# Benchtop sample prep robot

## Who needs it and why
Genetics laboratories clean hybridized DNA samples on magnetic beads and load them by hand. The work is slow and varies with the operator. They need an enclosed pipetting robot for the bench.

## What it does
- Prepares up to 12 samples unattended in at most 3 hours.
- Transfers up to 180 µl per sample in one stroke.
- Warms sample tubes from 20 to 60 °C within 15 minutes.
- Loads a 12-lane cartridge and applies about 150 V between the two wells of each lane.
- Is started at the machine, without a PC.

## What it must take
- Two SBS plates, 127.76 x 85.48 mm, each ±0.25.
- 96 extended 200 µl tips, 77 mm long, 8 x 12 at 9 mm pitch.
- 24 tubes of 0.2 ml, in strips at 9 mm pitch.
- The cartridge: 67 x 44 mm recess, 7 mm high, lanes 4.5 mm apart.
- Mains by IEC C14 lead, 100 to 240 V, at most 500 VA.

## Limits
- Shut: 1000 wide, 750 deep, 700 mm high. Open: under a shelf 1200 mm above the bench.
- At most 120 kg.
- Loading opening at least 500 x 230 mm above the work surface.
- No hand operation above 25 N; the door stays where it is left.

## Safety and surroundings
- Opening the door cuts motion and high voltage.
- No run starts with anything open, unlatched or missing.
- Indoor laboratory; water-based reagents; wiped with 70% ethanol. Waste vessels come out for washing.

## Making it
- 150 a year, by a small laboratory instrument builder.
- This quantity doesn't carry hardened production moulds. Fitters assemble with hand tools.
- A diagnostic version will share the front sheet metal. Its barcode reader needs a 72 x 19 mm opening below the work surface.

**Design reasoning**

## Six channels, because of the cartridge
Twelve nozzles at the 9 mm pitch of plates and tips span 99 mm, and the cartridge is only 67 wide. Six span 45 and enter every second lane, so two passes fill all twelve. One nozzle would need twelve passes for the same step.

The stations then set the travels. Sideways, the head goes from the left half of the tube rows to the right half of the plates, 366 mm; it has 379. Front to back it needs 211 and has 228.

## A door that rises straight up
The door is 608 high. Hinged at the top of a 630 case, it would reach 1238 when upright, above the shelf. Stopped level, it would stand 600 out over the user. So it slides up 410 on two ball slides and ends at 1035. This leaves 266 above the deck and 558 between the slides.

A steel block at each side balances it through a rope and pulley: 30 x 80 x 113 mm, less two 9 mm bores, is 2.0 kg. The pair matches a door of about 4 kg. Two felt brakes, squeezed by 1 mm, hold what imbalance remains.

## Gantry outside the chamber
The bridge passes through slots in both side walls and runs on rails on their outer faces. Rails inside would take 24 mm a side, widen the chamber by 48 and lie among the drops. The right rail guides the bridge; the left end floats 1 mm each way, so the walls needn't be exactly parallel.

The bridge's motor already stands out past the right wall, so the electrical bay goes there, behind a partition, with the screen on its front. 

All axes use lead screws. The vertical one has a 2 mm lead: its angle is atan(2 / (π x 7)) = 5°, below the 8.5° friction angle at 0.15, so the head cannot sink without current. A belt would let it fall. Pressing on six tips at 20 N each takes 120 N, or 120 x 2 / (2π x 0.3) = 127 Nmm; the motor gives 250.

## Pump and tips
Six 4 mm pistons with a 17 mm stroke displace π/4 x 4² x 17 = 214 µl each. Pistons of 6 mm would shorten the stroke, but with the same seal section their seats would leave 0.9 mm between channels, against 2.9 now. The pistons slide through stationary O-rings in an acetal block. Stainless nozzles centre each tip on a cone and seal it with an O-ring.

Past the end of dispensing, the drive plate meets two rods and pushes a stripper bar down 12 mm, so no extra motor is needed to drop tips.

## Holding beads in the tip
A magnet station for a plate would need a third nest. Placed behind the others, its last row would lie 62 mm beyond the head's reach, so rails and wall slots would have to grow; beside them it passes 1000 wide. Instead, a magnet bar on the head comes down to 0.5 mm behind the tips and holds the beads while liquid is expelled. It rises on rods sloped 12° backward, so it leaves the tips as it lifts.

## The deck's stations
Each plate nest is 128.4 x 86.2 between stops. A ball plunger presses the plate against a rail 4 high, which backs it before it meets the ball. For the longest plate the push is 4 N x (tan(64.4° + 11.3°) + 0.2), about 16 N. A pin inside the skirt makes a reversed plate ride high.

The heater is an aluminium block with 24 coned wells and a 50 W element. Before boring it weighs 0.56 kg, so 40 K takes 560 g x 0.9 x 40 / 50 = 400 s without losses. A cut-out opens at 80 °C. The clipped lid keeps tubes down as tips withdraw.

At the cartridge, a hinged fixture lowers 24 titanium wires into the wells and latches. They need a platinum coat, which isn't in the model yet; the nickel drawn there would dissolve at the anode. A window leaves both rows open to the tips. The stage tilts 13° toward the user for service.

The stainless waste bin and liquid tank lift out. A drip pan of one litre lies under the deck.

## Materials and processes at 150 a year
Base, walls and deck are 8 mm aluminium plate and weigh 28 kg together; in steel they would weigh 82, most of the allowance. They are laser-cut or milled, then drilled and tapped. Apron, roof and sheet brackets are laser-cut and folded, which asks for plain bends and holes clear of them. Blocks are milled with round inside corners; nozzles and pistons are turned.

The bevelled side panels and the screen pod are polyurethane, vacuum-cast round brass inserts with walls of mostly 6 mm. Soft moulds suit the quantity, and all their screws go in from inside. The apron carries the barcode opening, blanked here by a bonded polycarbonate plate. This plate, the door pane, the badge and the blind on the left wall are cut from hard-coated sheet. Acrylic weighs about the same, but 70% ethanol can craze it, and the pane would have to be wiped with water.

## Bought parts
Rails, motors with screws, ball slides, captive actuators, sensors, cartridge heater, seals, 7 inch touchscreen, fan, C14 inlet and a 150 W, 24 V supply are bought.

## Order of assembly
Feet, drip pan and right wall go on the base, then the deck with heater and cartridge stage already fitted. The bridge is hung on the right wall. The left wall follows, because its slots are closed and must pass over the bridge's end. Next come the drives, the head, the bay's electrics and partition, rear panel and apron. Counterweights, pulleys and door follow, with the brakes pushed in from above. The right side's casing goes on from the bottom up, the left side's as one unit with its posts, and then the roof.

## Check against the brief
- **Shut size:** met; 900 wide, 677 deep from pod to mains switch, 630 high.
- **Under the shelf:** met; 1035.
- **Opening:** met; 558 x 266.
- **Mass:** to be tested by weighing.
- **Twelve samples in 3 hours:** capacity met, with 24 tube wells and 12 lanes; time to be tested.
- **180 µl:** met as 214 µl displaced; delivered volume to be tested.
- **Tubes at 60 °C in 15 minutes:** to be tested; about 7 minutes without losses.
- **150 V across each lane:** to be tested, once the wires are platinised.
- **Plates, tips, tubes and cartridge:** met in size and reach; the largest plate is 128.01 x 85.73, and the cartridge's pocket 67 x 44. At the tube rows only 2 mm of travel is left, both sideways and to the rear.
- **Mains:** inlet and voltage met; 500 VA to be tested, with 150 W the most the supply delivers.
- **Hand forces:** to be tested; the highest estimates are 16 N for a plate and 15 N for the door.
- **Door stays put:** to be tested; it depends on the felt.
- **Door cut-off:** missed in part, the rest to be tested; two reed switches report to the controller through separate sockets, but if its program hangs, motion and 150 V can stay on (step 1).
- **Start conditions:** missed in part; door, lid, fixture and cartridge are each sensed, but plates, tips, tubes and waste vessels have no sensor (step 2).
- **Start without a PC:** met by the touchscreen.
- **Washable waste vessels:** met.
- **Wiping with 70% ethanol:** to be tested before release; the aluminium deck and stainless vessels stand it, but the polycarbonate's hard coat and its bare cut edges, and the paint on casing and door, have yet to be tried.
- **No hardened moulds:** met; the castings use soft ones.
- **Assembly with hand tools:** to be tried on a first machine; the units are screwed together, but pins, bushes and clinch nuts need a hand press.
- **Barcode opening:** met; 72 x 19.

Three more points stay open. The nests accept only plates that are hollow inside the skirt near the keyed corner; the buyer has yet to be asked whether theirs all are. Brought forward at its right-hand stop, the head cover clears the door's moving rope anchor by only 2 mm; play and tolerances there must be added up, and the stop moved left if they take more. The drip pan starts 24 mm behind the front edge of the bin's opening, so with the bin out, drops there miss it; the pan must reach forward past that edge, round the stud of the left front foot.

These steps come next. Neither is in the model below yet, and both hold up its release:

1. Give each door switch a relay of its own that cuts power to the motors and the high voltage without the program; the controller board needs room for both.
2. Put a distance sensor on the head to check for plates, tips, tubes, bin and tank before each run. Its place, its sight of clear plastic and its wires in the drag chains have to be worked out.

design.py (build123d, millimetres) builds the pieces and their assembly, and ends with product, the parts list, where each made piece names the folder of its shop programs. Its other words: bodies: what moves as one, the first standing still; joins: how the copies of a body hold; joints: a tree, each at 0 in the pose drawn; after: joints that move first; flexible: thin and springy; stops: copies that meet at the end of a range; loops: pins that close a linkage; couples: gears, screws, belts and cables; followers: pushed along until they touch; springs: their two ends; cables: drawn only; order: each copy with the way it comes from, and how far; show: about six seconds of the product at work; along: threaded on before the wire is fixed; prop: only held or worked on; bends: pressed aside as the other moves; yearly: how many are made in a year; spec: the ratings, loads, sizes and flows of such a product; harnesses: wires and cables with their ends, holds and runs, cut to length. Part 1 of 4:

FILE: design.py
import math
import re
from functools import cache

from build123d import *


# Enclosure
LEFT, RIGHT, DEPTH, HEIGHT, SKIRT = -458, 442, 570, 630, 17
LEFT_R, RIGHT_R = 48, 15
SHEET, PLATE, POST = 1.5, 8, 16
PANEL, BEVEL, TOP_BEVEL, JOINT, BAND_LOW, BAND_HIGH = 6, 5, 3, 0.5, 123, 277
SEAT, BOSS_D, INSERTS = 11, 14, {3: (4.6, 6), 4: (6, 8.5)}  # from the casing's face to the ends of its bosses; diameter and length of their inserts, by thread
PANEL_ZS, FRONT_ZS, FRONT_X = {"skirt": (50, 85), "band": (165, 250), "cover": (300, 570)}, {"skirt": (40,), "pod": (135, 258), "cover": (300, 590)}, 95
ROOF_FLANGE, ROOF_HOOK, ROOF_SLIDE = 20, HEIGHT - 12, 8
FLOOR, ROOF, REAR = 28, HEIGHT - SHEET, DEPTH - SHEET
MID, HALF, DECK_Z, DECK_FRONT, LINER_Y = -99, 290, 158, 38.5, 462
OUTER = HALF + PLATE
APRON_Y, SLOT_X, SLOT_Z, SLOT_W, SLOT_H = 20, 88, 81, 72, 19
BEAM_SLOT, BAR_SLOT = (172, LINER_Y, 397, 467), (181, LINER_Y, 193, 206)
FAN_X, FAN_Z, FAN_PITCH = 320, 480, 71.5
PARTITION_X, PARTITION_Y, PARTITION_LOW, SUPPLY_LIFT = 269, 135, 115, 20
PAN_X, PAN_Y, PAN_H, PAN_T = (-385, -20), (83, 335), 12, 1  # holds a litre
# Door and its counterweights
DOOR_W, DOOR_H, DOOR_LIFT, SKIN, FRAME_T = 572, 608, 410, 5, 3
WHITE_H, GREY_H, SEAM = 109, 152, 2
PANE_Z = WHITE_H + GREY_H + 2 * SEAM
WINDOW_W, WINDOW_LOW, WINDOW_HIGH = 516, 288, 539
LIP_W, LIP_OUT, LIP_SCREWS = 288, 14, [(x, 20) for x in (25, 142, 259)]
SLIDE_L, SLIDE_T, SLIDE_Y, SLIDE_Z = 450, 12.7, 52, 392
SLIDE_HOLES, STILE_HOLES, MIDDLE_LIFT = (-196, -4, 188), (0, 190), DOOR_LIFT - SLIDE_L / 2
ANCHOR_Z, ANCHOR_WASHER, DOG_Y, BUMPER_L, BUMPER_T, BRAKE_Y, BRAKE_Z, BRAKE_SQUEEZE = -SLIDE_L / 2 - 1, 0.8, 27, 31, 10, 76.5, 613, 1
ROPE_Y, PULLEY_R, PULLEY_Z, AXLE_OUT = 88, 21, 605, 5  # the roof, 1 above the rims, keeps the ropes in their grooves
WEIGHT, WEIGHT_Z, WEIGHT_RODS, ROD_Z, ROD_L = (30, 80, 113), 33, 28, 24, 577
# Screen pod and badge
POD_X, POD_TILT, POD_W, POD_L, POD_TOP, POD_R, POD_T, POD_BEVEL, COVE = 311, 38, 204, 170, 2, 32, 3, 5.5, 18
SCOOP_W, SCOOP_LOW, SCOOP_R, SHOULDER_R = 199, 61, 30, 22
SCREEN_Y, BEZEL, SCREEN = -88, (150, 122), (135, 105)
BADGE_X, BADGE_Z, BADGE = 309, 367, (148, 46)
LAMPS = [(x, -3) for x in (-3, 18, 35, 48, 57)]
# Gantry: the travels are measured from the park position
HEAD_X, HEAD_Y, HEAD_Z = 90, 300, 265  # brought forward from here, the head cover clears the door's rope anchor by 2
TRAVEL = {"x": (-379, 0), "y": (-212, 16), "z": (-98, 16), "pump": (-13, 17)}
DRIVES = {"x": (40, 8, 645), "y": (40, 8, 350), "z": (40, 2, 160), "pump": (34, 2, 66)}  # motor length, lead, screw length
RAIL_L, RAIL_PITCH, GUIDE_H, CARRIAGE_L = {"x": 460, "y": 300, "z": 200}, 40, 16, 58.8
NUT_REACH, NUT_T = 22, 12
MOTOR_REACH = GUIDE_H + PLATE + NUT_REACH
BEAM_Y, BEAM_T, BEAM_Z, BEAM_H, TONGUE_H = 392, 16, 432, 108, 32
END_X, FLOAT = OUTER + GUIDE_H, 1  # the right rail guides the bridge; its left end floats this much each way on its carriage
SPAN = -END_X - FLOAT, END_X
X_RAILS, X_SCREW, Y_RAIL_Z, Y_SCREW_Z, Y_CARRIAGE = (472, 520), (BEAM_Y - GUIDE_H + NUT_REACH, 412), 370, 330, 410
FLAGS, FLAG_D, FLAG_L, FLAG_GAP = {"y": (-26, 0), "z": (-26, 0), "pump": (-16, -30)}, 5, 24, 0.5  # steel home flags, from each motor's axis
BAR_Y, BAR_Z, BAR_W = 434, 199, 20
CHAIN_R, CHAIN_H, CHAIN_Y, CHAIN_END_T, WASHER_T = 28, 71, 25, 2.5, 0.5
TOW_Y, TOW_T, TOW_H = 420, 5, CHAIN_H + CHAIN_END_T + 0.1
# Pipetting head, from the middle of the nozzle ends
PITCH, CHANNELS, COLLAR_Z, NOZZLE_FLATS = 9, 6, 15.5, (6, 3)
NOZZLES = [PITCH * (k - (CHANNELS - 1) / 2) for k in range(CHANNELS)]
CONE_D, CONE_TAPER, CONE_L = 4.75, 0.07, 10  # tip cone 200, for extended 200 microlitre tips, 77 long, which seat 7 deep
RING_GROOVE, FACE_SEAL = (3.3, 2, 3.4), (7.1, 0.8)  # each squeezes its 1 mm cord by a fifth
HOOD_W, HOOD_FRONT, HOOD_LOW, HOOD_TOP, HOOD_R, NOTCH_W, NOTCH_TOP = 164, -50, -53, 290, 28, 80, 23
PUMP_W, PUMP_FRONT, PUMP_BACK, PUMP_LOW, PUMP_TOP = 80, -26, 44, 20, 70
PISTON_D, PISTON_L, SEAL_D, SEAL_H = 4, 47, 6.1, 1.6
DRIVE_Z, DRIVE_Y, PILLAR_X, PILLAR_D, PILLAR_SEAT, SHELF_Z = 96, -16, 30, 7.97, 6, 133
EJECT_X, EJECT_Z, EJECT_T, EJECT_GAP, EJECT_SEAT, CLIP_Z = 34, 18.5, 5, 1, 62, 88  # the bar comes down 6.5 to the tips' collars and pushes them 5.5
MAGNET_X, MAGNET_Y, MAGNET_Z, MAGNET_T, MAGNET_FACE, MAGNET_LIFT = 30, 26, -35, 7, 2.2, 50  # lowered, the bar lies 0.5 off the tips, which stand out 28 below it
MAGNET_SLOPE, MAGNET_PLAY, GUIDE_D, GUIDE_L = 12, 0.1, 7.95, 96  # the bar rises backward, away from the tips
MAGNETS = [(x, MAGNET_FACE + 3.4) for x in NOZZLES]  # magnetised across, and set in from below behind the bar's face
BACK_Y, Z_SCREW_X, Z_CARRIAGE = PUMP_BACK + PLATE + GUIDE_H, -57, 134
# Deck
NEST_X, NEST_L, NEST_W, NEST_YS, NEST_H = 116, 128.4, 86.2, (135, 241), 7  # SBS nest, for plates 127.76 x 85.48
FENCE_H, FENCE_LEAD, LEAD_L = 4, 0.5, 80  # the nest rail backs a plate before it meets the pusher's ball
SBS_L, SBS_W, SBS_H, SBS_FLANGE, SBS_STEP, SBS_LIFT = 127.76, 85.48, 16, 2.41, 2, 20  # SBS plate, full-skirted, wells 96
KEY_IN = 6  # the pins stand inside a plate's skirt; a reversed plate rides on one with its cut corner
KEYS, RELIEFS = ([(-inset, y + NEST_W / 2 - inset) for y in NEST_YS] for inset in (KEY_IN, 1))
PUSHER, PUSHER_SUNK, BALL_D, BALL_Z, BALL_OUT, PLUNGER_OUT = (10, 22, 9), 2, 2.5, 2.1, 0.8, 0.3  # the ball meets the lowest SBS flange, 2.41
BALLS_IN = SBS_L + BALL_OUT + PLUNGER_OUT - NEST_L, 0, BALL_OUT / 2  # pressed in by the plate, free in the empty rear nest, pressed in by the tip carrier
CARRIER_L, CARRIER_W, TIP_HOLE, LEG_PITCH, LEG_D, LEG_L = 134, 98, 5.8, (120, 84), 8, 62
BIN_W, BIN_L, BIN_LOW, BIN_TOP, BIN_LIP, TANK_Y, TANK_L, TANK_LOW, TANK_EAR = 122, 90, -90, 16, 10, 32, 21, -50, 10
BIN_FRONT, TONGUE_W, LEAF_X, LEAF_W, LEAF_T, LEAF_TOP = -BIN_L / 2 - BIN_LIP, 31, 44, 20, 6, 13.5
CATCH_PIVOT, CATCH_OPEN, CATCH_ROD, TOOTH_W, PULL_W, PULL_OUT = (BIN_FRONT - LEAF_T / 2, 3), 16, 2, 12, 51, 10.5
CATCH_SPRING = 0.7, 1.6, 6, 0.8, 6.5  # wire, coil radius, turns, pitch, legs
PULL_Z = CATCH_PIVOT[1] + CATCH_SPRING[1] + CATCH_SPRING[0] / 2
WELL_ROWS, WELL_D, WELL_MOUTH, WELL_TIP, WELL_CONE, BLOCK, BLOCK_TOP = 44, 6.1, 1.5, 3.1, 17, (112, 58, 32), 12.5  # for strips of 0.2 ml tubes
ELEMENT_D, ELEMENT_L, ELEMENT_END, ELEMENT_Z, ELEMENT_SCREW, THERMISTOR, BLOCK_GAP, SPACER_H = 8, 110, 59, 8, (46, 0), (-10, 12), 0.5, 3
PEGS = [(k * PITCH, 3 - WELL_ROWS / 2) for k in (-5, 2)]  # they enter the sample strip's two notches
SAMPLE_WINDOWS = (-5, 2), (-3, 2), (-0.5, 3), (2, 2), (4.5, 3)  # middle, in pitches, and number of tubes
HOUSING_W, HOUSING_L, HOUSING_H, LID_TOP, LID_PIVOT, LID_OPEN = 141, 88, 16, 22, (38, 10), 100
STAGE_W, STAGE_FRONT, STAGE_BACK, OPENING_W, TILT_PIVOT, TILT_Y, TILT_STROKE = 98, -60, 76, 116, (-40, 4), 66, 25
TILT = math.degrees(math.atan(TILT_STROKE / (TILT_Y - TILT_PIVOT[0])))
TILT_SLOT, WIPER_T, WIPER_GAP = (24, 3.2, 12), 1, 0.85  # width, height and depth of the slot for the tilt rod's cross pin
LIFTER, LIFTER_SPRING, LIFTER_STROKE = (-30, 38), (3, 15.5), 3  # pops the unlatched fixture up by 9 degrees
FIXTURE_LOW, FIXTURE_TOP, HEEL_TOP, FIXTURE_FRONT, FIXTURE_PIVOT, FIXTURE_OPEN = 17, 26, 36, -46, (60, 20), 100
FIXTURE_WINDOW, BOARD_Z, BOARD_SCREWS = (-29, 29, -28, -7), 21.9, [(s * x, y) for x, y in ((22, 15), (33, 21)) for s in (-1, 1)]
POCKET_W, POCKET_FLOOR, SWITCH_Y, LID_SENSOR = 67, 5, 10, (65, -28)
LATCH_PIVOT, LATCH_TOP, LATCH_OPEN, STRIKE_Z, LATCH_SPRING, FINGER_LIP = (16, 33), 42, 12, 4, (5, 25, 38), (42, 45.5)
LANE, ELECTRODE, FOAM = 4.5, (0.5, 3.5, 12.5, 16.6, 1), (14, 12, 14)  # the electrode's wire, stem, reach, drop and bend radius
ELECTRODE_ROWS = [[(LANE * (k - 5.5 + shift), y) for k in range(12)] for shift, y in ((-0.25, -9.5), (0.25, -3))]  # staggered, so that both rows of wells lie under the window
GROMMET_SEAT, CONTROLLER, INLET_TABS = (28, 3), (140, 200), {"L": (-4, 17.5), "N": (4, 17.5), "PE": (0, -11.5)}

X, Y, Z = Vector(1, 0, 0), Vector(0, 1, 0), Vector(0, 0, 1)
SIDES, CUT, MAGNET_WAY = (-1, 1), Mode.SUBTRACT, Z.rotate(Axis.X, -MAGNET_SLOPE)
DOWN, UP = (Align.CENTER, Align.CENTER, Align.MAX), (Align.CENTER, Align.CENTER, Align.MIN)
CLEARANCE = {2: 2.4, 3: 3.4, 4: 4.5, 5: 5.5, 6: 6.6}
COARSE = {2: 0.4, 3: 0.5, 4: 0.7, 5: 0.8, 6: 1, 8: 1.25}


def frame(origin, z=Z, x=None):
    return Location(Plane(origin, x or (Y if z.X else X), z))


def at(datum, way, points):
    """Places on a datum, their z axes along way."""
    return [datum * frame(p, way) for p in points]


def grid(xs, ys, zs):
    xs, ys, zs = (v if isinstance(v, (tuple, list)) else [v] for v in (xs, ys, zs))
    return [(x, y, z) for x in xs for y in ys for z in zs]


def both(half, centre=0):
    return centre - half, centre + half


def on(datums, way, points):
    return [place for datum in datums for place in at(datum, way, points)]


# Datums of the sub-assemblies
CASE = Pos()
DECK = Pos(0, 0, DECK_Z)
DOOR = Pos(MID, 0, SKIRT + DOOR_LIFT)
APRON = Pos(MID, APRON_Y, 0)
POD = Pos(POD_X, 0, BAND_HIGH)
SLOPE = Rot(90 - POD_TILT, 0, 0)
DISPLAY = POD * SLOPE * Pos(0, SCREEN_Y, 0)
LOGO = frame((BADGE_X, 0, BADGE_Z), -Y)
BRIDGE = Pos(MID, BEAM_Y, BEAM_Z)
HEAD = Pos(HEAD_X, HEAD_Y, HEAD_Z)
STAGE, HEATER, BIN, CARRIER, SHEATHS = (Pos(x, y, DECK_Z) for x, y in ((-265, 138), (-260, 292), (-100, 105), (-97, 264), (-97, 182)))
NESTS, TOW = Pos(NEST_X, 0, DECK_Z), Pos(MID + END_X + PLATE / 2, TOW_Y, FLOOR + TOW_H)
CHAIN_ENDS = [BRIDGE * Pos(HEAD_X + 10 - MID, CHAIN_Y, BEAM_H + 2 + TOW_H), TOW * Rot(0, 0, 90)]
BOARD, SUPPLY = Pos(350, 230, FLOOR + 10), Pos(345, 460, FLOOR + SUPPLY_LIFT)
FAN, INLET, NETWORK = frame((FAN_X, REAR, FAN_Z), -Y), frame((370, DEPTH, 130), Y, -X), frame((290, DEPTH, 130), Y, -X)
REED, BUSHING, PANEL_EARTH = frame((3, APRON_Y, 130), -Y), frame((MID + HALF + GROMMET_SEAT[1], 200, 50), X), frame((406, REAR, 100), -Y)
SIDE_REED = frame((MID + HALF, DOG_Y, 450), -X)
WALLS = [frame((x, 0, 0), X) for x in (MID - OUTER, MID + HALF)]
END_PLATES = [frame((x, 0, 0), X) for x in (MID + SPAN[0] - PLATE, MID + SPAN[1])]
POST_XS = LEFT + SEAT + POST / 2, RIGHT - SEAT - POST / 2
POSTS = [Pos(x, y, FLOOR) for x, front in zip(POST_XS, (140, 30)) for y in (front, REAR - POST / 2)]
SLIDES = [frame((MID + s * HALF, SLIDE_Y, SLIDE_Z), -s * X, Y) for s in SIDES]
STILES = [Pos(0, 0, DOOR_LIFT) * p * Pos(0, 0, SLIDE_T) for p in SLIDES]
SHEAVES = [Pos(MID + s * OUTER, ROPE_Y, PULLEY_Z) * Rot(0, 0, 90 - 90 * s) for s in SIDES]
WEIGHTS = [p * Pos(AXLE_OUT + PULLEY_R, 0, WEIGHT_Z - PULLEY_Z) for p in SHEAVES]
PUSHERS = [*(Pos(NEST_X - NEST_L, y, DECK_Z) for y in NEST_YS), CARRIER * Pos(-CARRIER_L / 2 - PLUNGER_OUT - BALL_OUT / 2, 0, 0)]
PLUNGERS = on(PUSHERS, X, [(PLUNGER_OUT, 0, BALL_Z)])
WARE = NESTS * Pos(-SBS_L / 2, NEST_YS[0])
MOTORS = {"x": frame((MID + END_X + PLATE, *X_SCREW), -X, -Y), "y": frame((MID + OUTER + MOTOR_REACH, 492, Y_SCREW_Z), -Y),
          "z": HEAD * frame((Z_SCREW_X, PUMP_BACK - NUT_REACH, 188), -Z, -Y), "pump": HEAD * frame((0, DRIVE_Y, SHELF_Z + PLATE), -Z, -Y)}
NUTS = {"x": frame((HEAD_X + 36, *X_SCREW), X), "y": frame((MID + OUTER + MOTOR_REACH, Y_CARRIAGE, Y_SCREW_Z), Y),
        "z": HEAD * frame((Z_SCREW_X, PUMP_BACK - NUT_REACH, Z_CARRIAGE + 8), Z, -Y), "pump": HEAD * Pos(0, DRIVE_Y, DRIVE_Z + NUT_T)}
STEADY = MOTORS["y"] * Pos(0, 0, DRIVES["y"][2] - 13)
RAILS = {"x": [frame((HEAD_X + sum(TRAVEL["x"]) / 2, BEAM_Y, z), -Y) for z in X_RAILS],
         "y": [frame((MID + s * OUTER, Y_CARRIAGE + sum(TRAVEL["y"]) / 2, Y_RAIL_Z), s * X) for s in SIDES],
         "z": [HEAD * frame((0, BACK_Y, Z_CARRIAGE + sum(TRAVEL["z"]) / 2), -Y, Z)]}
CARRIAGES = {axis: [p * Pos(-sum(TRAVEL[axis]) / 2, 0, 0) for p in RAILS[axis]] for axis in RAILS}
# Each sensor's face, and how far behind it its lock nut bears. The flags, and in x the carriage's steel body, pass the faces sideways, 5 before the stops.
SENSORS = {"x": (frame((HEAD_X + 17, BEAM_Y - 3.5, X_RAILS[1] - 12), -Y), 3.5 + BEAM_T),
           **{axis: (MOTORS[axis] * Pos(*FLAGS[axis]) * frame((0, -FLAG_D / 2 - FLAG_GAP, PLATE / 2), Y), back) for axis, back in (("y", 18), ("z", 18), ("pump", 7))},
           "lid": (HEATER * Pos(*LID_SENSOR, LID_TOP - 1.6), LID_TOP - 1.6), "fixture": (STAGE * Pos(*BOARD_SCREWS[-1], BOARD_Z - 2.2), BOARD_Z - 2.2)}
SEAT_SWITCH = STAGE * Pos(0, SWITCH_Y, POCKET_FLOOR)
CATCH = BIN * Pos(0, *CATCH_PIVOT)
HANDLES = [BIN * frame((s * BIN_W / 2, -10, 0), s * X, s * Y) for s in SIDES]
# Cable tie mounts, by the piece that carries them; the bundle runs along each one's x
TIES = {
    "Base": {name: frame((x, y, FLOOR), Z, way) for name, x, y, way in (
        ("y chain", 219, 295, Y), ("bay front", 250, 360, Y), ("bay rear", 250, 490, Y), ("grommet", 240, 200, -X), ("under deck", 150, 200, -X), ("guard", 255, 80, Y),
        ("mains rear", 406, 450, -Y), ("mains front", 406, 390, -Y), ("screen", 392, 70, -Y), ("network front", 270, 150, Y), ("network rear", 270, 400, Y))},
    "Deck": {name: DECK * frame((x, 207, -PLATE), -Z, -X) for name, x in (("door", 20), ("deck middle", -55), ("deck fork", -125), ("stage", -195))},
    "Right wall": {name: frame((MID + OUTER, y, z), X, Z) for name, y, z in (("wall low", 548, 100), ("y drive", 548, 250))},
    "Front upright": {f"guard {name}": frame((MID + OUTER + 2, DOG_Y, z), X, Z) for name, z in (("low", 90), ("middle", 210), ("high", 340))},
    "Rear panel": {name: frame((FAN_X, REAR, z), -Y, Z) for name, z in (("fan low", 170), ("fan high", 370))},
    "Corner post-3": {name: POSTS[2] * frame((0, POST / 2, z), Y, Z) for name, z in (("post low", 70), ("post high", 270))},
    "Tow plate": {"tow": TOW * frame((0, -34, 0), -Z, Y)},
    "Right end plate": {"plate low": END_PLATES[1] * frame((402, 165, PLATE), Z, Y), "x motor": END_PLATES[1] * frame((436, 335, PLATE), Z, Y)},
    "Beam": {"beam end": BRIDGE * frame((270, BEAM_T, 14), Y, -X), "x sensor": BRIDGE * frame((237, BEAM_T, 56), Y, Z)},
    "Chain tray": {name: BRIDGE * frame((x, CHAIN_Y, BEAM_H + 2), Z, -X) for name, x in (("tray", 185), ("x chain", 34))},
    "Head plate": {"head": HEAD * frame((66, BACK_Y, 275), -Y, -Z), "z drive": HEAD * frame((-28, BACK_Y, 252), -Y, -X), "loop": HEAD * frame((66, BACK_Y, 223), -Y, -Z)},
    "Lift plate": {"mast": HEAD * frame((15, PUMP_BACK, 213), -Y, Z)},
}
MOUNTS = {name: place for places in TIES.values() for name, place in places.items()}
SADDLES = ["y chain", "tow", "x chain", "head", "loop", "mast", "mains rear", "mains front", "door", "deck fork", "stage"]  # screwed where wires flex, hang or carry mains
STUCK = [name for name in MOUNTS if name not in SADDLES]

# Screwed joints: the screw, and where its heads bear. Threads on door, gantry, head, pivots and plungers are set with thread locker.
SCREWS = {
    **{f"{side} wall": ("Cap screw M4x16", at(CASE, -Z, grid(MID + s * (HALF + PLATE / 2), (30, 170, 350, 500), FLOOR - PLATE))) for s, side in zip(SIDES, ("left", "right"))},
    **{f"{side} deck": ("Cap screw M4x16", at(DECK, s * X, grid(MID + s * OUTER, (140, 290, 440), -PLATE / 2))) for s, side in zip(SIDES, ("left", "right"))},
    "pillar foot": ("Cap screw M4x16", at(CASE, -Z, [(-373, 194, FLOOR - PLATE), (-152, 182, FLOOR - PLATE)])),
    "pillar top": ("Flat screw M4x16", at(DECK, Z, [(-373, 194, 0), (-152, 182, 0)])),
    **{f"{side} post": ("Cap screw M5x20", on(posts, -Z, [(0, 0, -PLATE)])) for side, posts in (("left", POSTS[:2]), ("right", POSTS[2:]))},
    "apron post": ("Cap screw M4x16", [frame((MID + s * OUTER, 38, z), s * X) for s in SIDES for z in (60, 105)]),
    "liner post": ("Cap screw M4x16", [frame((MID + s * OUTER, LINER_Y + SHEET + POST / 2, z), s * X) for s in SIDES for z in (280, 560)]),
    "apron": ("Pan screw M4x10", at(APRON, -Y, grid(both(HALF - 10), 0, (44, 124)))),
    "liner": ("Pan screw M4x10", at(CASE, -Y, grid(both(HALF - POST / 2, MID), LINER_Y, (178, 219, 600)))),
    **{f"{side} {name}": ("Cap screw M4x22", on(posts, -s * X, grid(-s * POST / 2, 0, [z - FLOOR for z in zs])))
       for s, side, posts in ((-1, "left", POSTS[:2]), (1, "right", POSTS[2:])) for name, zs in PANEL_ZS.items()},
    **{f"{name} front": ("Button screw M4x8", at(CASE, Y, grid(both(FRONT_X, POD_X)[:1 + (name == "pod")], SEAT + 2, zs))) for name, zs in FRONT_ZS.items()},
    "roof hook": ("Pivot screw M3x6", [post * frame((s * POST / 2, 0, ROOF_HOOK - FLOOR), s * X) for s, post in zip(SIDES, POSTS[::2])]),
    "roof": ("Button screw M4x12", at(CASE, Y, grid(both(HALF + PLATE / 2, MID), DEPTH + SHEET, ROOF_HOOK))),
    **{name: ("Button screw M4x12", at(CASE, Y, grid(xs, DEPTH, (66, 320, 590)))) for name, xs in (("rear left", POST_XS[0]), ("rear", (POST_XS[1], MID + HALF + PLATE / 2)))},
    "partition": ("Button screw M4x8", at(CASE, X, grid(MID + OUTER + SHEET, PARTITION_Y - 11, (200, 590)))),
    "partition rear": ("Button screw M4x8", at(CASE, Y, grid(PARTITION_X - 10, DEPTH, (200, 590)))),
    "upright": ("Button screw M4x8", at(CASE, X, grid(MID + OUTER + 2, 36, (120, 280, 550)))),
    "pod bracket": ("Button screw M4x10", at(POSTS[2], -X, grid(-POST / 2 - 2, 0, (145 - FLOOR, 230 - FLOOR)))),
    "screen": ("Button screw M3x6", at(DISPLAY, -Z, grid(both(85), both(45), -16))),
    "lamp board": ("Button screw M3x6", at(LOGO, -Z, grid((-14, 68), -3, -7.6))),
    "slide": ("Low screw M4x8", [Pos(0, 0, z) * p * Pos(0, 0, 1) for p in SLIDES for z in SLIDE_HOLES]),
    "stile": ("Low screw M4x5", [Pos(0, 0, z) * p * frame((0, 0, -1), -Z) for p in STILES for z in STILE_HOLES]),
    **{name: ("Anchor screw M4x5", [Pos(0, y - SLIDE_Y, ANCHOR_Z) * p * frame((0, 0, -ANCHOR_WASHER), -Z) for p in STILES]) for name, y in (("door rope", ROPE_Y), ("door dog", DOG_Y))},
    "door stop": ("Cap screw M6x8", [Pos(0, DOG_Y - SLIDE_Y, DOOR_LIFT + ANCHOR_Z + 4.5 + BUMPER_L) * p for p in SLIDES]),
    "rope keeper": ("Button screw M4x10", on(SHEAVES, X, [(AXLE_OUT + PULLEY_R + 12, 0, 0)])),  # its tip stands 0.5 off the pulley's rim
    "sheave": ("Flat screw M4x16", on(SHEAVES, -X, grid(-PLATE, both(13), -10))),
    "lip": ("Button screw M3x6", at(DOOR, Y, [(x, SKIN + 2 * FRAME_T, z) for x, z in LIP_SCREWS])),
    **{f"{axis} rail {k + 1}": ("Cap screw M3x12", at(p, Z, [(v.position.X, 0, 5.5) for v in GridLocations(RAIL_PITCH, 0, (RAIL_L[axis] - 12) // RAIL_PITCH + 1, 1)])) for axis in RAILS for k, p in enumerate(RAILS[axis])},
    **{f"{axis} carriage {k + 1}": ("Cap screw M3x12", at(p, Z, grid(both(12.5), both(12.5), GUIDE_H + PLATE + WASHER_T))) for axis in RAILS for k, p in enumerate(CARRIAGES[axis]) if k or axis != "y"},
    "y carriage 1": ("Float screw M3x3", at(CARRIAGES["y"][0], Z, [(v, v, GUIDE_H) for v in both(12.5)])),
    **{f"{axis} stop": ("Cap screw M6x8", at(CARRIAGES[axis][-(axis == "y")], Z, [(end + s * (CARRIAGE_L / 2 + 5), 13, 0) for s, end in zip(SIDES, TRAVEL[axis])])) for axis in RAILS},
    **{f"{axis} motor": ("Cap screw M3x12", at(MOTORS[axis], Z, grid(both(15.5), both(15.5), PLATE))) for axis in MOTORS},
    **{f"{axis} nut": ("Cap screw M3x10", [p * v * Pos(0, 0, 3.5) for v in PolarLocations(8, 4)]) for axis, p in NUTS.items()},
    **{f"{axis} block": ("Cap screw M4x16", at(NUTS[axis], -X, grid(-NUT_REACH - PLATE, both(7), -NUT_T / 2))) for axis in RAILS},
    **{f"{axis} bracket": ("Cap screw M4x16", at(MOTORS[axis], -X, grid(-MOTOR_REACH - PLATE, both(13), PLATE / 2))) for axis in "yz"},
    "steady": ("Button screw M4x16", at(STEADY, -X, grid(-MOTOR_REACH - PLATE, both(7), NUT_T / 2))),
    **{f"{side} beam": ("Cap screw M5x20", at(BRIDGE, s * X, grid(end + s * PLATE, BEAM_T / 2, (8, 24)))) for s, end, side in zip(SIDES, SPAN, ("left", "right"))},
    **{f"{side} bar": ("Cap screw M3x14", at(CASE, s * X, grid(MID + end + s * PLATE, both(5, BAR_Y), BAR_Z))) for s, end, side in zip(SIDES, SPAN, ("left", "right"))},
    "tray": ("Button screw M4x10", at(BRIDGE, Z, grid((-220, 0, 220), BEAM_T / 2, BEAM_H + 2))),
    "x chain": ("Button screw M3x6", at(BRIDGE, Z, grid(9, both(4, CHAIN_Y), BEAM_H + 4.5))),
    "y chain": ("Button screw M3x8", at(CASE, Z, grid(both(4, MID + END_X + PLATE / 2), 320, FLOOR + 2.5))),
    "tow": ("Flat screw M3x12", at(TOW, -Z, grid(0, both(19), 0))),
    **{f"{axis} chain end": ("Flat screw M3x6", at(place, -Z, grid(0, both(6), -CHAIN_END_T))) for axis, place in zip("xy", CHAIN_ENDS)},
    **{f"{name} saddle": ("Flat screw M3x5" if name in TIES["Deck"] else "Flat screw M3x6", [MOUNTS[name] * Pos(0, 0, 2)]) for name in SADDLES},
    "chain arm": ("Button screw M4x10", at(HEAD, Y, grid((8, 37), BACK_Y + PLATE + 2, HOOD_TOP - 9))),
    "hood": ("Button screw M3x8", [HEAD * frame((s * HOOD_W / 2, BACK_Y + PLATE / 2, z), s * X) for s in SIDES for z in (40, 270)]),
    "pump": ("Cap screw M4x16", at(HEAD, Y, grid(both(12), PUMP_BACK + PLATE, (32, 56)))),
    "seal plate": ("Cap screw M3x10", at(HEAD, Z, grid(both(18), both(7), PUMP_TOP + 3))),
    "piston": ("Pan screw M2x16", at(HEAD, Z, grid(NOZZLES, 0, DRIVE_Z + NUT_T))),  # tightened when the pistons have found their places in the seals
    "shelf": ("Cap screw M4x16", at(HEAD, Z, grid(both(PILLAR_X), DRIVE_Y, SHELF_Z + PLATE))),
    "pump stop": ("Cap screw M4x16", at(HEAD, Z, [(-PILLAR_X, 0, SHELF_Z + PLATE)])),
    "magnet drive": ("Cap screw M3x10", at(HEAD, Z, grid(both(19), MAGNET_Y, PUMP_TOP + 3))),
    "magnet bar": ("Pivot screw M3x6", at(HEAD, -Z, [(0, MAGNET_Y, MAGNET_Z + MAGNET_PLAY)])),
    "nest": ("Cap screw M3x14", at(NESTS, -Z, [(2, NEST_YS[0] - NEST_W / 2 - 5, -PLATE), *((-4, y + NEST_W / 2 + 13, -PLATE) for y in NEST_YS)])),
    "pusher": ("Cap screw M3x16", on(PUSHERS, Z, grid(-PUSHER[0] / 2, both(7), PUSHER[2]))),
    "carrier stop": ("Cap screw M3x14", at(CARRIER, -Z, grid(CARRIER_L / 2 + 3.5, (-CARRIER_W / 2 - 6, CARRIER_W / 2 - 4), -PLATE))),
    "leg": ("Flat screw M3x16", at(CARRIER, Z, grid(both(LEG_PITCH[0] / 2), both(LEG_PITCH[1] / 2), PLATE))),
    "sheath": ("Button screw M3x8", at(SHEATHS, Z, grid(both(35), 0, 2))),
    "handle": ("Button screw M3x8", on(HANDLES, -Z, grid(both(17), 10.5, -1))),
    "hinge leaf": ("Pan screw M2x10", at(BIN, -Y, [(s * x, BIN_FRONT - LEAF_T, z) for s in SIDES for x, z in ((50, 5), (55.5, 10.5))])),
    "heater": ("Button screw M4x10", at(HEATER, Z, grid(both(78), (-36, 22), 3))),
    "block": ("Flat screw M3x12", at(HEATER, Z, grid(both(45), both(9), HOUSING_H))),
    "cut-out": ("Button screw M3x6", at(HEATER, -Z, grid(both(12), -12, BLOCK_TOP - BLOCK[2] - 0.8))),
    "element": ("Set screw M4x4", at(HEATER, -Z, [(*ELEMENT_SCREW, BLOCK_TOP - BLOCK[2])])),
    "lid": ("Pivot screw M3x6", [HEATER * frame((s * HOUSING_W / 2, *LID_PIVOT), s * X) for s in SIDES]),
    "clip": ("Button screw M3x6", at(HEATER, -Y, grid(both(6), -HOUSING_L / 2 - 0.3, 5))),
    "frame": ("Flat screw M4x16", at(STAGE, Z, [*grid(both(82, -2), (-76, 83), PLATE), *grid(both(17), -73, PLATE)])),
    "tilt drive": ("Cap screw M3x10", at(STAGE, -Z, grid(both(19), TILT_Y, -PLATE - WIPER_GAP - 3))),
    "electrode board": ("Button screw M3x8", at(STAGE, -Z, [(*p, BOARD_Z) for p in BOARD_SCREWS])),
    "fixture cover": ("Button screw M3x8", at(STAGE, Z, grid(both(24), -38, FIXTURE_TOP + 1))),
    "latch": ("Pivot screw M3x6", [STAGE * frame((s * STAGE_W / 2, *LATCH_PIVOT), s * X) for s in SIDES]),
    "spring seat": ("Pan screw M3x8", at(STAGE, -Y, grid(both(26), -4, 36))),
    "finger bar": ("Pan screw M2x4", at(STAGE, Z, grid(both(29), 17, LATCH_TOP + 1))),
    "controller": ("Button screw M3x6", at(BOARD, Z, grid(both(CONTROLLER[0] / 2 - 5), (*both(CONTROLLER[1] / 2 - 5), 0), 1.6))),
    "supply": ("Pan screw M3x4", at(SUPPLY, -Z, grid(both(38.5), both(58.5), -2))),  # the supply lets a screw in by 2 only
    "supply bracket": ("Button screw M4x8", at(SUPPLY, Z, grid(both(30), both(94), 2 - SUPPLY_LIFT))),
    "earth": ("Earth screw M4x8", at(CASE, Z, grid((405, 425), 510, FLOOR + 0.5))),  # the first takes the incoming conductor alone
    "panel earth": ("Earth screw M4x8", at(PANEL_EARTH, -Z, [(0, 0, -SHEET)])),
    "fan": ("Button screw M4x35", at(FAN, -Z, grid(both(FAN_PITCH / 2), both(FAN_PITCH / 2), -SHEET))),
    "inlet": ("Flat screw M3x8", at(INLET, Z, grid(both(20), 0, 3))),
    "network": ("Flat screw M3x8", at(NETWORK, Z, grid(both(15), 0, 3))),
}
# Each head's standard, diameter and height, and the shoulder under it
HEADS = {"Cap": ("ISO4762", {3: (5.5, 3), 4: (7, 4), 5: (8.5, 5), 6: (10, 6)}), "Button": ("ISO7380", {3: (5.7, 1.65), 4: (7.6, 2.2)}),
         "Flat": ("ISO10642", {3: (6.72, 1.86), 4: (8.96, 2.48)}), "Pan": ("ISO7045", {2: (4, 1.6), 3: (5.6, 2.4), 4: (8, 3.1)}), "Earth": ("ISO7045", {4: (8, 3.1)}),
         "Set": ("ISO4026", {4: (4, 0)}), "Pivot": ("shoulder screw 4 x 2,", {3: (7, 2.5)}), "Anchor": ("shoulder screw 5 x 6,", {4: (9, 4)}),
         "Float": ("shoulder screw 4 x 10,", {3: (7, 2.5)}), "Low": ("ultra-low head socket screw", {4: (8, 1.5)})}
SHOULDERS = {"Low": 0, "Pivot": 2, "Anchor": 6, "Float": 10}
# The casing's cast pieces: the joints whose screws go into their inserts, and what each screw passes first
CAST = {**{f"{side.title()} {name}": {f"{side} {name}": POST} for side in ("left", "right") for name in PANEL_ZS}, "Pod": {"pod front": 2, "screen": 2}}
CAST["Right skirt"] |= {"skirt front": 2}
CAST["Right cover"] |= {"cover front": 2, "lamp board": 1.6}


# Features, added to the sketch or part that is being built
def rect(u0, u1, v0, v1, r=0, mode=Mode.ADD):
    with Locations(((u0 + u1) / 2, (v0 + v1) / 2)):
        RectangleRounded(abs(u1 - u0), abs(v1 - v0), r, mode=mode) if r else Rectangle(abs(u1 - u0), abs(v1 - v0), mode=mode)


def pad(x0, x1, y0, y1, z0, z1, r=0, mode=Mode.ADD, plane=Plane.XY, draft=0):
    """A rectangle with corner radius r, sketched on a plane and extruded from z0 to z1."""
    with BuildSketch(plane.offset(z0), mode=Mode.PRIVATE) as outline:
        rect(x0, x1, y0, y1, r)
    extrude(outline.sketch, z1 - z0, dir=plane.z_dir, taper=draft, mode=mode)


def boss(d, z0, z1, points=((0, 0),), mode=Mode.ADD, plane=Plane.XY):
    with BuildSketch(plane.offset(z0), mode=Mode.PRIVATE) as circles:
        with Locations(*points):
            Circle(d / 2)
    extrude(circles.sketch, z1 - z0, dir=plane.z_dir, mode=mode)


def bore(d, z0, z1, points=((0, 0),), plane=Plane.XY):
    boss(d, z0, z1, points, CUT, plane)


def turned(*profile):
    """Revolves (diameter, z) points about z."""
    with BuildSketch(Plane.XZ, mode=Mode.PRIVATE) as half:
        Polygon(*[(d / 2, z) for d, z in profile], align=None)
    revolve(half.sketch, Axis.Z)


def corners(sketch, *points):
    return [min(sketch.vertices(), key=lambda v: math.dist((v.X, v.Y), p)) for p in points]


def folded(plane, line, t, start, end, radii=None):
    """Sheet of thickness t on the left of a line, bent at each corner to an inside radius (t, if not given)."""
    line = [Vector(p) for p in line]
    normals = [Z.cross(b - a).normalized() for a, b in zip(line, line[1:])]
    pairs = list(zip(normals[:1] + normals, normals + normals[-1:]))
    other = [p + (a + b) * (t / (1 + a.dot(b))) for p, (a, b) in zip(line, pairs)]
    with BuildSketch(plane.offset(start), mode=Mode.PRIVATE) as section:
        Polygon(*line, *other[::-1], align=None)
        for k, r in enumerate(radii or [t] * (len(line) - 2), 1):
            inside, outside = (other[k], line[k]) if pairs[k][0].cross(pairs[k][1]).Z > 0 else (line[k], other[k])
            fillet(corners(section, (inside.X, inside.Y)), r)
            fillet(corners(section, (outside.X, outside.Y)), r + t)
    extrude(section.sketch, end - start, dir=plane.z_dir)


def screw_size(kind):
    head, _, size = kind.split()
    return head, *map(float, size.lstrip("M").split("x"))


def clearance_holes(datum, *joints):
    for kind, places in map(SCREWS.get, joints):
        head, d, length = screw_size(kind)
        with Locations(*[datum.inverse() * p for p in places]):
            Cylinder(CLEARANCE[d] / 2, length, align=DOWN, mode=CUT)
            if head == "Flat":
                across, high = HEADS[head][1][d]
                Cone(d / 2, across / 2, high, align=DOWN, mode=CUT)


def tapped_holes(datum, *joints, blind=False):
    for kind, places in map(SCREWS.get, joints):
        _, d, length = screw_size(kind)
        with Locations(*[datum.inverse() * p for p in places]):
            Cylinder(d / 2, length + (1.5 if blind else 16), align=DOWN, mode=CUT)
            if blind:
                Cylinder((d - COARSE[d]) / 2, length + 3.5, align=DOWN, mode=CUT)


def inserts(*hosts):
    """Thread and mouth of each insert in these cast pieces."""
    return [(int(screw_size(SCREWS[name][0])[1]), p * Pos(0, 0, -grip)) for host in hosts for name, grip in CAST[host].items() for p in SCREWS[name][1]]


def insert_seats(datum, host):
    for d, place in inserts(host):
        with Locations(datum.inverse() * place):
            if d == 4:
                Cylinder(BOSS_D / 2, SEAT - JOINT, align=DOWN)
            Cylinder(INSERTS[d][0] / 2, INSERTS[d][1], align=DOWN, mode=CUT)


def case_plan(inset, back=DEPTH):
    """The casing's outline from above."""
    with BuildSketch(mode=Mode.PRIVATE) as plan:
        rect(LEFT + inset, RIGHT - inset, inset, back)
        fillet(corners(plan, (LEFT, 0)), LEFT_R - inset)
        fillet(corners(plan, (RIGHT, 0)), RIGHT_R - inset)
    return plan.sketch


def clinch_holes(datum, name, d):
    with Locations(*[datum.inverse() * p for p in PLACES[name]]):
        Cylinder(d / 2, 2, align=DOWN, mode=CUT)


def sensor_holes(datum, *places):
    with Locations(*[datum.inverse() * p for p in places]):  # M5 x 0.5
        Cylinder(2.5, 25, align=DOWN, mode=CUT)


def saddles(host):
    return [f"{name} saddle" for name in TIES[host] if name in SADDLES]


def flag_seat(datum, axis):
    with Locations(datum.inverse() * PLACES["Home flag"][list(FLAGS).index(axis)]):
        Cylinder(FLAG_D / 2 - 0.01, FLAG_L + 1, align=UP, mode=CUT)


def flag_gate(datum, axis):
    """The hole that a flag enters, and across it the sensor's."""
    bore(FLAG_D + 2, 0, PLATE, [FLAGS[axis]], Plane(datum.inverse() * MOTORS[axis]))
    sensor_holes(datum, SENSORS[axis][0] * Pos(0, 0, FLAG_D / 2))


# Chassis
def make_base():
    with BuildPart() as part:
        with BuildSketch(Plane.XY.offset(FLOOR - PLATE)):
            add(case_plan(PANEL + JOINT, REAR))
            rect(*both(HALF, MID), -10, APRON_Y + 2, 2, CUT)
            with Locations((320, 85)), GridLocations(18, 0, 7, 1):  # cooling air inlet
                SlotOverall(70, PLATE, 90, mode=CUT)
        extrude(amount=PLATE)
        bore(8, 0, FLOOR, [(p.position.X, p.position.Y) for p in PLACES["Foot"]])
        bore(8.1, ROD_Z, FLOOR, [(p.position.X, p.position.Y) for p in PLACES["Weight rod"]])
        bore(3, 0, FLOOR, [(p.position.X, p.position.Y) for p in PLACES["Board standoff"]])
        clearance_holes(CASE, "left wall", "right wall", "pillar foot", "left post", "right post")
        tapped_holes(CASE, "y chain", "earth", "supply bracket", *saddles("Base"))
    return part.part


def wall(k):
    side = ("left", "right")[k]
    with BuildPart() as part:
        with BuildSketch():
            rect(PANEL, REAR, FLOOR, ROOF)
            rect(0, SEAT - 1, HEIGHT - PANEL - 1, HEIGHT, 1, CUT)  # for the cover's rim
            rect(*BEAM_SLOT, 4, CUT)
            rect(*BAR_SLOT, 2, CUT)
            rect(*both(5, ROPE_Y), PULLEY_Z - 26, HEIGHT + 10, 4, CUT)
        extrude(amount=PLATE)
        clearance_holes(WALLS[k], f"{side} deck", "apron post", "liner post", "sheave")
        tapped_holes(WALLS[k], "slide", "door stop", f"y rail {k + 1}")
        tapped_holes(WALLS[k], f"{side} wall", "rear", "roof", blind=True)
    return part.part


def make_left_wall():
    with BuildPart() as part:
        add(wall(0))
        pad(88, 136, 187, 201, 0, PLATE, 2, CUT)
        bore(5.5, 0, PLATE, [(BAR_SLOT[0], 178)])
    return part.part


def make_right_wall():
    with BuildPart() as part:
        add(wall(1))
        for d, floor in ((20, 0), GROMMET_SEAT):
            bore(d, floor, PLATE, [(BUSHING.position.Y, BUSHING.position.Z)])
        clearance_holes(WALLS[1], "y bracket", "steady")
        bore(8.2, 0, PLATE, [(SIDE_REED.position.Y, SIDE_REED.position.Z)])
        tapped_holes(WALLS[1], "y stop", "upright", "partition")
    return part.part


def make_bay_partition():  # shuts the electrical bay and its fan off from the gantry's slots
    x, y, back = PARTITION_X, PARTITION_Y, REAR - SHEET
    with BuildPart() as part:
        folded(Plane.XY, [(x - 19, back), (x, back), (x, y), (MID + OUTER, y), (MID + OUTER, y - 19)], SHEET, PARTITION_LOW, ROOF - 2)
        clearance_holes(CASE, "partition")
        clinch_holes(CASE, "Partition nut", 5.4)
    return part.part


def make_supply_bracket():  # holds the mains supply above the floor
    with BuildPart() as part:
        folded(Plane.YZ, [(-101, -SUPPLY_LIFT), (-82, -SUPPLY_LIFT), (-82, -2), (82, -2), (82, -SUPPLY_LIFT), (101, -SUPPLY_LIFT)], 2, -48, 48)
        clearance_holes(SUPPLY, "supply", "supply bracket")
    return part.part


def make_drip_pan():  # lies under the deck's openings and is wiped through them; the deck pillars clamp it, on sealant
    (x0, x1), (y0, y1) = PAN_X, PAN_Y
    with BuildPart() as part:
        folded(Plane.YZ, [(y0, FLOOR + PAN_H), (y0, FLOOR), (y1, FLOOR), (y1, FLOOR + PAN_H)], PAN_T, x0, x1)
        clearance_holes(CASE, "pillar foot")
    return part.part


def make_pan_end():
    with BuildPart() as part:
        pad(*PAN_Y, 0, PAN_H, 0, PAN_T, 1)
    return part.part


def make_corner_post():  # one hole pattern serves all four corners
    with BuildPart() as part:
        pad(*both(POST / 2), *both(POST / 2), 0, HEIGHT - FLOOR - 4)
        clearance_holes(POSTS[2], *[f"right {name}" for name in PANEL_ZS])
        tapped_holes(POSTS[2], "roof hook", "pod bracket")
        tapped_holes(POSTS[3], "rear")
        tapped_holes(POSTS[2], "right post", blind=True)
    return part.part


def make_apron_post():
    with BuildPart() as part:
        pad(*both(10), 0, 25, 0, DECK_Z - PLATE - FLOOR)
        tapped_holes(PLACES["Apron post"][0], "apron", "apron post", blind=True)
        tapped_holes(PLACES["Apron post"][0], "apron post")
    return part.part


def make_liner_post():
    with BuildPart() as part:
        pad(*both(POST / 2), 0, POST, 0, HEIGHT - DECK_Z - 4)
        tapped_holes(PLACES["Liner post"][0], "liner", "liner post")
    return part.part


def make_deck_pillar():
    with BuildPart() as part:
        boss(12, 0, DECK_Z - PLATE - FLOOR - PAN_T)
        tapped_holes(PLACES["Deck pillar"][0], "pillar foot", "pillar top", blind=True)
    return part.part

def make_deck():
    with BuildPart() as part:
        with BuildSketch():
            rect(*both(HALF, MID), DECK_FRONT, LINER_Y)
            legs = [v for pitch in LEG_PITCH for v in both((pitch + LEG_D) / 2 + 0.2)]
            for datum, window, r in ((STAGE, (-OPENING_W / 2, OPENING_W / 2 + 9, STAGE_FRONT + 8, TILT_Y - 14), 4), (HEATER, (*both(71), *both(36)), 4),
                                     (BIN, (*both(BIN_W / 2 + 1.5), *both(BIN_L / 2 + 1.5)), 3.5), (CARRIER, legs, 4), (SHEATHS, (*both(29), *both(15)), 4)):
                with Locations((datum.position.X, datum.position.Y)):
                    rect(*window, r, CUT)
            with Locations((BIN.position.X, BIN.position.Y)), GridLocations(BIN_W - 1, BIN_L - 1, 2, 2):  # clear of the bin's corners
                Circle(3.5, mode=CUT)
        extrude(amount=-PLATE)
        pad(-OPENING_W / 2, OPENING_W / 2 + 9, STAGE_FRONT - 5, TILT_PIVOT[0], -5, 0, 4, CUT, Plane(DECK.inverse() * STAGE))  # the tilted stage dips into it
        for place in PUSHERS:
            pad(-PUSHER[0] - 0.1, 0, *both(PUSHER[1] / 2 + 3.5), -PUSHER_SUNK, 0, 3.5, CUT, Plane(DECK.inverse() * place))
        bore(2.98, -7, 0, KEYS, Plane(DECK.inverse() * NESTS))
        bore(4.5, -4, 0, [(-363, 249)])
        bore(10, -PLATE, 0, [(STAGE.position.X, STAGE.position.Y + TILT_Y)])
        clearance_holes(DECK, "pillar top", "nest", "carrier stop")
        tapped_holes(DECK, "pusher", "sheath", "heater", "frame", "tilt drive")
        tapped_holes(DECK, "left deck", "right deck", *saddles("Deck"), blind=True)
    return part.part


def make_back_liner():
    with BuildPart() as part:
        pad(*both(HALF - 0.5), DECK_Z, ROOF - 0.5, -SHEET, 0, 2, plane=Plane.XZ)
        clearance_holes(Pos(MID, LINER_Y, 0), "liner")
    return part.part


def make_apron():
    with BuildPart() as part:
        folded(Plane.YZ, [(DECK_FRONT - APRON_Y - 0.5, DECK_Z), (0, DECK_Z), (0, SKIRT + 2)], SHEET, *both(HALF - 2))
        pad(*both(SLOT_W / 2, SLOT_X - MID), *both(SLOT_H / 2, SLOT_Z), -SHEET, 0, 1, CUT, Plane.XZ)
        bore(8.2, -SHEET, 0, [(REED.position.X - MID, REED.position.Z)], Plane.XZ)
        clearance_holes(APRON, "apron")
    return part.part


def make_apron_window():  # blanks the opening for the diagnostic version's barcode reader; another keeps fingers from the left counterweight
    with BuildPart() as part:
        pad(*both(SLOT_W / 2 + 8), *both(SLOT_H / 2 + 8), 0, 2, 3)
    return part.part


# Casing: cast panels with bevelled joints, screwed to the posts from inside
def scoop(inset=0):
    """What the right skirt leaves to the pod, seen from the front."""
    xs, low, top = both(SCOOP_W / 2 - inset, POD_X), SCOOP_LOW + inset, BAND_LOW + inset
    with BuildSketch(Plane.XZ, mode=Mode.PRIVATE) as outline:
        rect(*xs, low, top)
        rect(*both(SCOOP_W, POD_X), top, HEIGHT)
        fillet(corners(outline, *[(x, low) for x in xs]), SCOOP_R - inset)
        fillet(corners(outline, *[(x, top) for x in xs]), SHOULDER_R + inset)
    return outline.sketch


def case_panel(name, x0, x1):
    low, high, below, above = {"skirt": (SKIRT, BAND_LOW, 1, BEVEL), "band": (BAND_LOW + JOINT, BAND_HIGH - JOINT, BEVEL, BEVEL), "cover": (BAND_HIGH, HEIGHT, BEVEL, TOP_BEVEL)}[name.split()[1]]
    with BuildPart() as part:
        extrude(Pos(0, 0, low) * case_plan(0), high - low)
        if name == "Right skirt":
            extrude(scoop(), -2 * PANEL, mode=CUT)
        for k, size in enumerate((below, above)):  # each bevel runs on round the front
            chamfer(part.edges().filter_by(Axis.Y).group_by(Axis.X)[-1].sort_by(Axis.Z)[k], size)
        extrude(case_plan(PANEL), HEIGHT - PANEL, mode=CUT)
        extrude(case_plan(SEAT - SHEET - JOINT), HEIGHT, mode=CUT)  # the covers' rim frames the roof
        pad(x0, x1, 0, DEPTH, low, high, mode=Mode.INTERSECT)
        insert_seats(CASE, name)
    return part.part


def make_left_cover():
    return case_panel("Left cover", LEFT, MID - HALF)


def make_left_band():
    return case_panel("Left band", LEFT, MID - HALF)


def make_left_skirt():
    return case_panel("Left skirt", LEFT, MID - HALF)


def make_right_cover():
    with BuildPart() as part:
        add(case_panel("Right cover", MID + HALF, RIGHT))
        bore(6.2, -PANEL, 0, LAMPS, Plane(LOGO))
        pad(2, 18, -20, -10, -PANEL, -3, 3, CUT, Plane(LOGO))  # for the pins of the lamp board's socket
    return part.part


def make_right_band():
    return case_panel("Right band", RIGHT - RIGHT_R, RIGHT)


def make_right_skirt():
    return case_panel("Right skirt", MID + HALF, RIGHT)


def make_front_upright():  # carries the door-side edges of skirt, pod and cover
    x = MID + OUTER
    with BuildPart() as part:
        folded(Plane.XY, [(x, 46), (x, SEAT), (x + 23, SEAT)], 2, FLOOR + 2, FRONT_ZS["cover"][1] + 10)
        pad(DOG_Y - 8, 60, *both(12, SIDE_REED.position.Z), x, x + 2, 4, CUT, Plane.YZ)
        bore(9, x, x + 2, [(p.position.Y, p.position.Z) for p in SCREWS["apron post"][1][2:]], Plane.YZ)
        clearance_holes(CASE, "upright", *[f"{name} front" for name in FRONT_ZS])
    return part.part


def make_top_cover():  # slid forward onto two hook screws; its coat is masked round the rear screws, which bond it to the earthed walls
    inset, low = SEAT - SHEET, HEIGHT - ROOF_FLANGE
    x0, x1, back = LEFT + inset, RIGHT - inset, both(OUTER + 10, MID)
    with BuildPart() as part:
        with BuildSketch(Plane.XY.offset(ROOF)):
            add(case_plan(inset))
            rect(*both(HALF + 1, MID), -5, 13, 1, CUT)
            for s, x, r in ((-1, x0, LEFT_R), (1, x1, RIGHT_R)):
                rect(MID + s * (HALF - 21), MID + s * (HALF + 1), 0, ROPE_Y + 11, 1, CUT)  # the door's slides rise through here
                rect(*both(4, x), r + 2, DEPTH, mode=CUT)
            rect(back[0] - 2, back[1] + 2, DEPTH - 2.5, DEPTH, mode=CUT)
        extrude(amount=SHEET)
        folded(Plane.XZ, [(x0 + 10, HEIGHT), (x0, HEIGHT), (x0, low)], SHEET, ROOF_SLIDE + 1 - REAR, -LEFT_R - 4)
        folded(Plane.XZ, [(x1, low), (x1, HEIGHT), (x1 - 10, HEIGHT)], SHEET, ROOF_SLIDE + 1 - REAR, -RIGHT_R - 4)
        folded(Plane.YZ, [(DEPTH - 10, ROOF), (DEPTH, ROOF), (DEPTH, low)], SHEET, *back)
        for x, y, z in (p.position for p in SCREWS["roof hook"][1]):
            pad(y - ROOF_SLIDE - 4, y + 3, *both(2.2, z), *both(2, x), mode=CUT, plane=Plane.YZ)
            pad(*both(4, y - ROOF_SLIDE), low, z, *both(2, x), mode=CUT, plane=Plane.YZ)
        clearance_holes(CASE, "roof")
    return part.part


def make_rear_panel():
    with BuildPart() as part:
        with BuildSketch(Plane.XZ.offset(-DEPTH)):
            rect(LEFT + PANEL + JOINT, RIGHT - PANEL - JOINT, FLOOR - PLATE, HEIGHT - PANEL - JOINT, 2)
            rect(LEFT + SEAT, RIGHT - SEAT, FLOOR, ROOF - SHEET, 2)
            for k in range(-4, 5):  # finger guard of the fan
                with Locations((FAN_X + 8 * k, FAN_Z)):
                    SlotOverall(2 * round(math.sqrt(38 ** 2 - (8 * k) ** 2)), 5.5, 90, mode=CUT)
            for place, size in ((INLET, (27.5, 47.5)), (NETWORK, (18.5, 20.5))):
                with Locations((place.position.X, place.position.Z)):
                    RectangleRounded(*size, 1, mode=CUT)
        extrude(amount=SHEET)
        clearance_holes(CASE, "rear", "rear left", "roof", "partition rear", "fan", "inlet", "network", "panel earth")
    return part.part


# Screen pod
def face_outline(gap=0):
    """The white face, which follows the bevel round the coves."""
    rim = POD_BEVEL + 2 - gap
    half, flare = POD_W / 2 - rim, COVE / math.sin(math.radians(POD_TILT))
    with BuildSketch(mode=Mode.PRIVATE) as outline:
        rect(-half, half, rim - POD_L, POD_TOP)
        fillet(outline.vertices().group_by(Axis.Y)[0], POD_R - rim)
        rect(*both(half + 11), -flare, POD_TOP)
        with Locations(*[(x, -flare) for x in both(POD_W / 2 + COVE)]):
            Ellipse(COVE + rim, flare + rim, mode=CUT)
    return outline.sketch


def make_pod():
    half, face, room = POD_W / 2, Plane(SLOPE), POD.inverse() * scoop(JOINT)
    with BuildPart() as part:
        with BuildSketch() as plan:  # the flange, and the coves that blend it into the cheeks
            rect(*both(half + 2 * COVE), 0, COVE)
            rect(-half, half, -2 * COVE, 0)
            fillet(corners(plan, (-half, 0), (half, 0)), COVE)
        extrude(amount=POD_L, both=True)
        pad(*both(POD_W), POD_R + 1 - POD_L, COVE, -POD_L, 0, mode=Mode.INTERSECT, plane=face)
        extrude(room, POD_L, both=True, mode=Mode.INTERSECT)
        pad(-half, half, -POD_L, 2 * POD_R, -POD_L, 0, POD_R, plane=face)
        chamfer([e for e in part.faces().sort_by(Axis((0, 0, 0), face.z_dir))[-1].edges() if e.center().Y < 0.1], POD_BEVEL)
        pad(MID + HALF - POD_X, RIGHT - RIGHT_R - JOINT - POD_X, -POD_L, PANEL, -BAND_HIGH, COVE, mode=Mode.INTERSECT)
        split(bisect_by=Plane(face.y_dir * POD_TOP, z_dir=-face.y_dir))
        with BuildPart(mode=CUT):  # its foot enters the scoop
            pad(*both(POD_W), 0, PANEL, -BAND_HIGH, 0)
            extrude(room, PANEL, dir=Y, mode=CUT)
        with BuildPart(mode=CUT):  # the hollow leaves two ledges for the screen, and ribs under the bosses
            for inset, depth in ((PANEL, 14), (23, 2 * POD_T)):
                pad(*both(half - inset), PANEL - POD_L, 2 * POD_R, -POD_L, -depth, POD_R - inset, plane=face)
            bore(BOSS_D, -SEAT, POD_L, [(x, z - BAND_HIGH) for x in both(FRONT_X) for z in FRONT_ZS["pod"]], Plane.XZ)
        extrude(face * face_outline(0.3), -POD_T, mode=CUT)
        pad(*both(BEZEL[0] / 2 - 4.7), *both(BEZEL[1] / 2 - 4.7, SCREEN_Y), -2 * POD_T, 0, 7.3, CUT, face)
        insert_seats(POD, "Pod")
    return part.part


def make_pod_bracket():
    x, (low, high) = POST_XS[1] - POST / 2, FRONT_ZS["pod"]
    with BuildPart() as part:
        folded(Plane.XY, [(x - 18, SEAT), (x, SEAT), (x, 40)], 2, low - 10, high + 10)
        clearance_holes(CASE, "pod bracket", "pod front")
        bore(9, x - 2, x, [(POSTS[2].position.Y, z) for z in PANEL_ZS["band"]], Plane.YZ)
    return part.part


def make_pod_face():
    with BuildPart() as part:
        extrude(face_outline(), -POD_T)
        pad(*both(BEZEL[0] / 2 + 0.3), *both(BEZEL[1] / 2 + 0.3, SCREEN_Y), -POD_T, 0, 12.3, CUT)
    return part.part


def make_bezel():
    with BuildPart() as part:
        pad(*both(BEZEL[0] / 2), *both(BEZEL[1] / 2), -POD_T, 0.5, 12)
        pad(*both(BEZEL[0] / 2 - 5), *both(BEZEL[1] / 2 - 5), 0.3 - 2 * POD_T, -POD_T, 7)
        with BuildSketch(Plane.XY.offset(0.5)):
            RectangleRounded(BEZEL[0] - 3, BEZEL[1] - 3, 10.5)
        with BuildSketch(Plane.XY.offset(-POD_T)):
            RectangleRounded(*SCREEN, 5)
        loft(mode=CUT)
        pad(*both(SCREEN[0] / 2), *both(SCREEN[1] / 2), -2 * POD_T, -POD_T, 5, CUT)
    return part.part


def make_badge():
    with BuildPart() as part:
        pad(*both(BADGE[0] / 2), *both(BADGE[1] / 2), 0, 2, 5)
        bore(5.5, 0, 2, LAMPS)
    return part.part
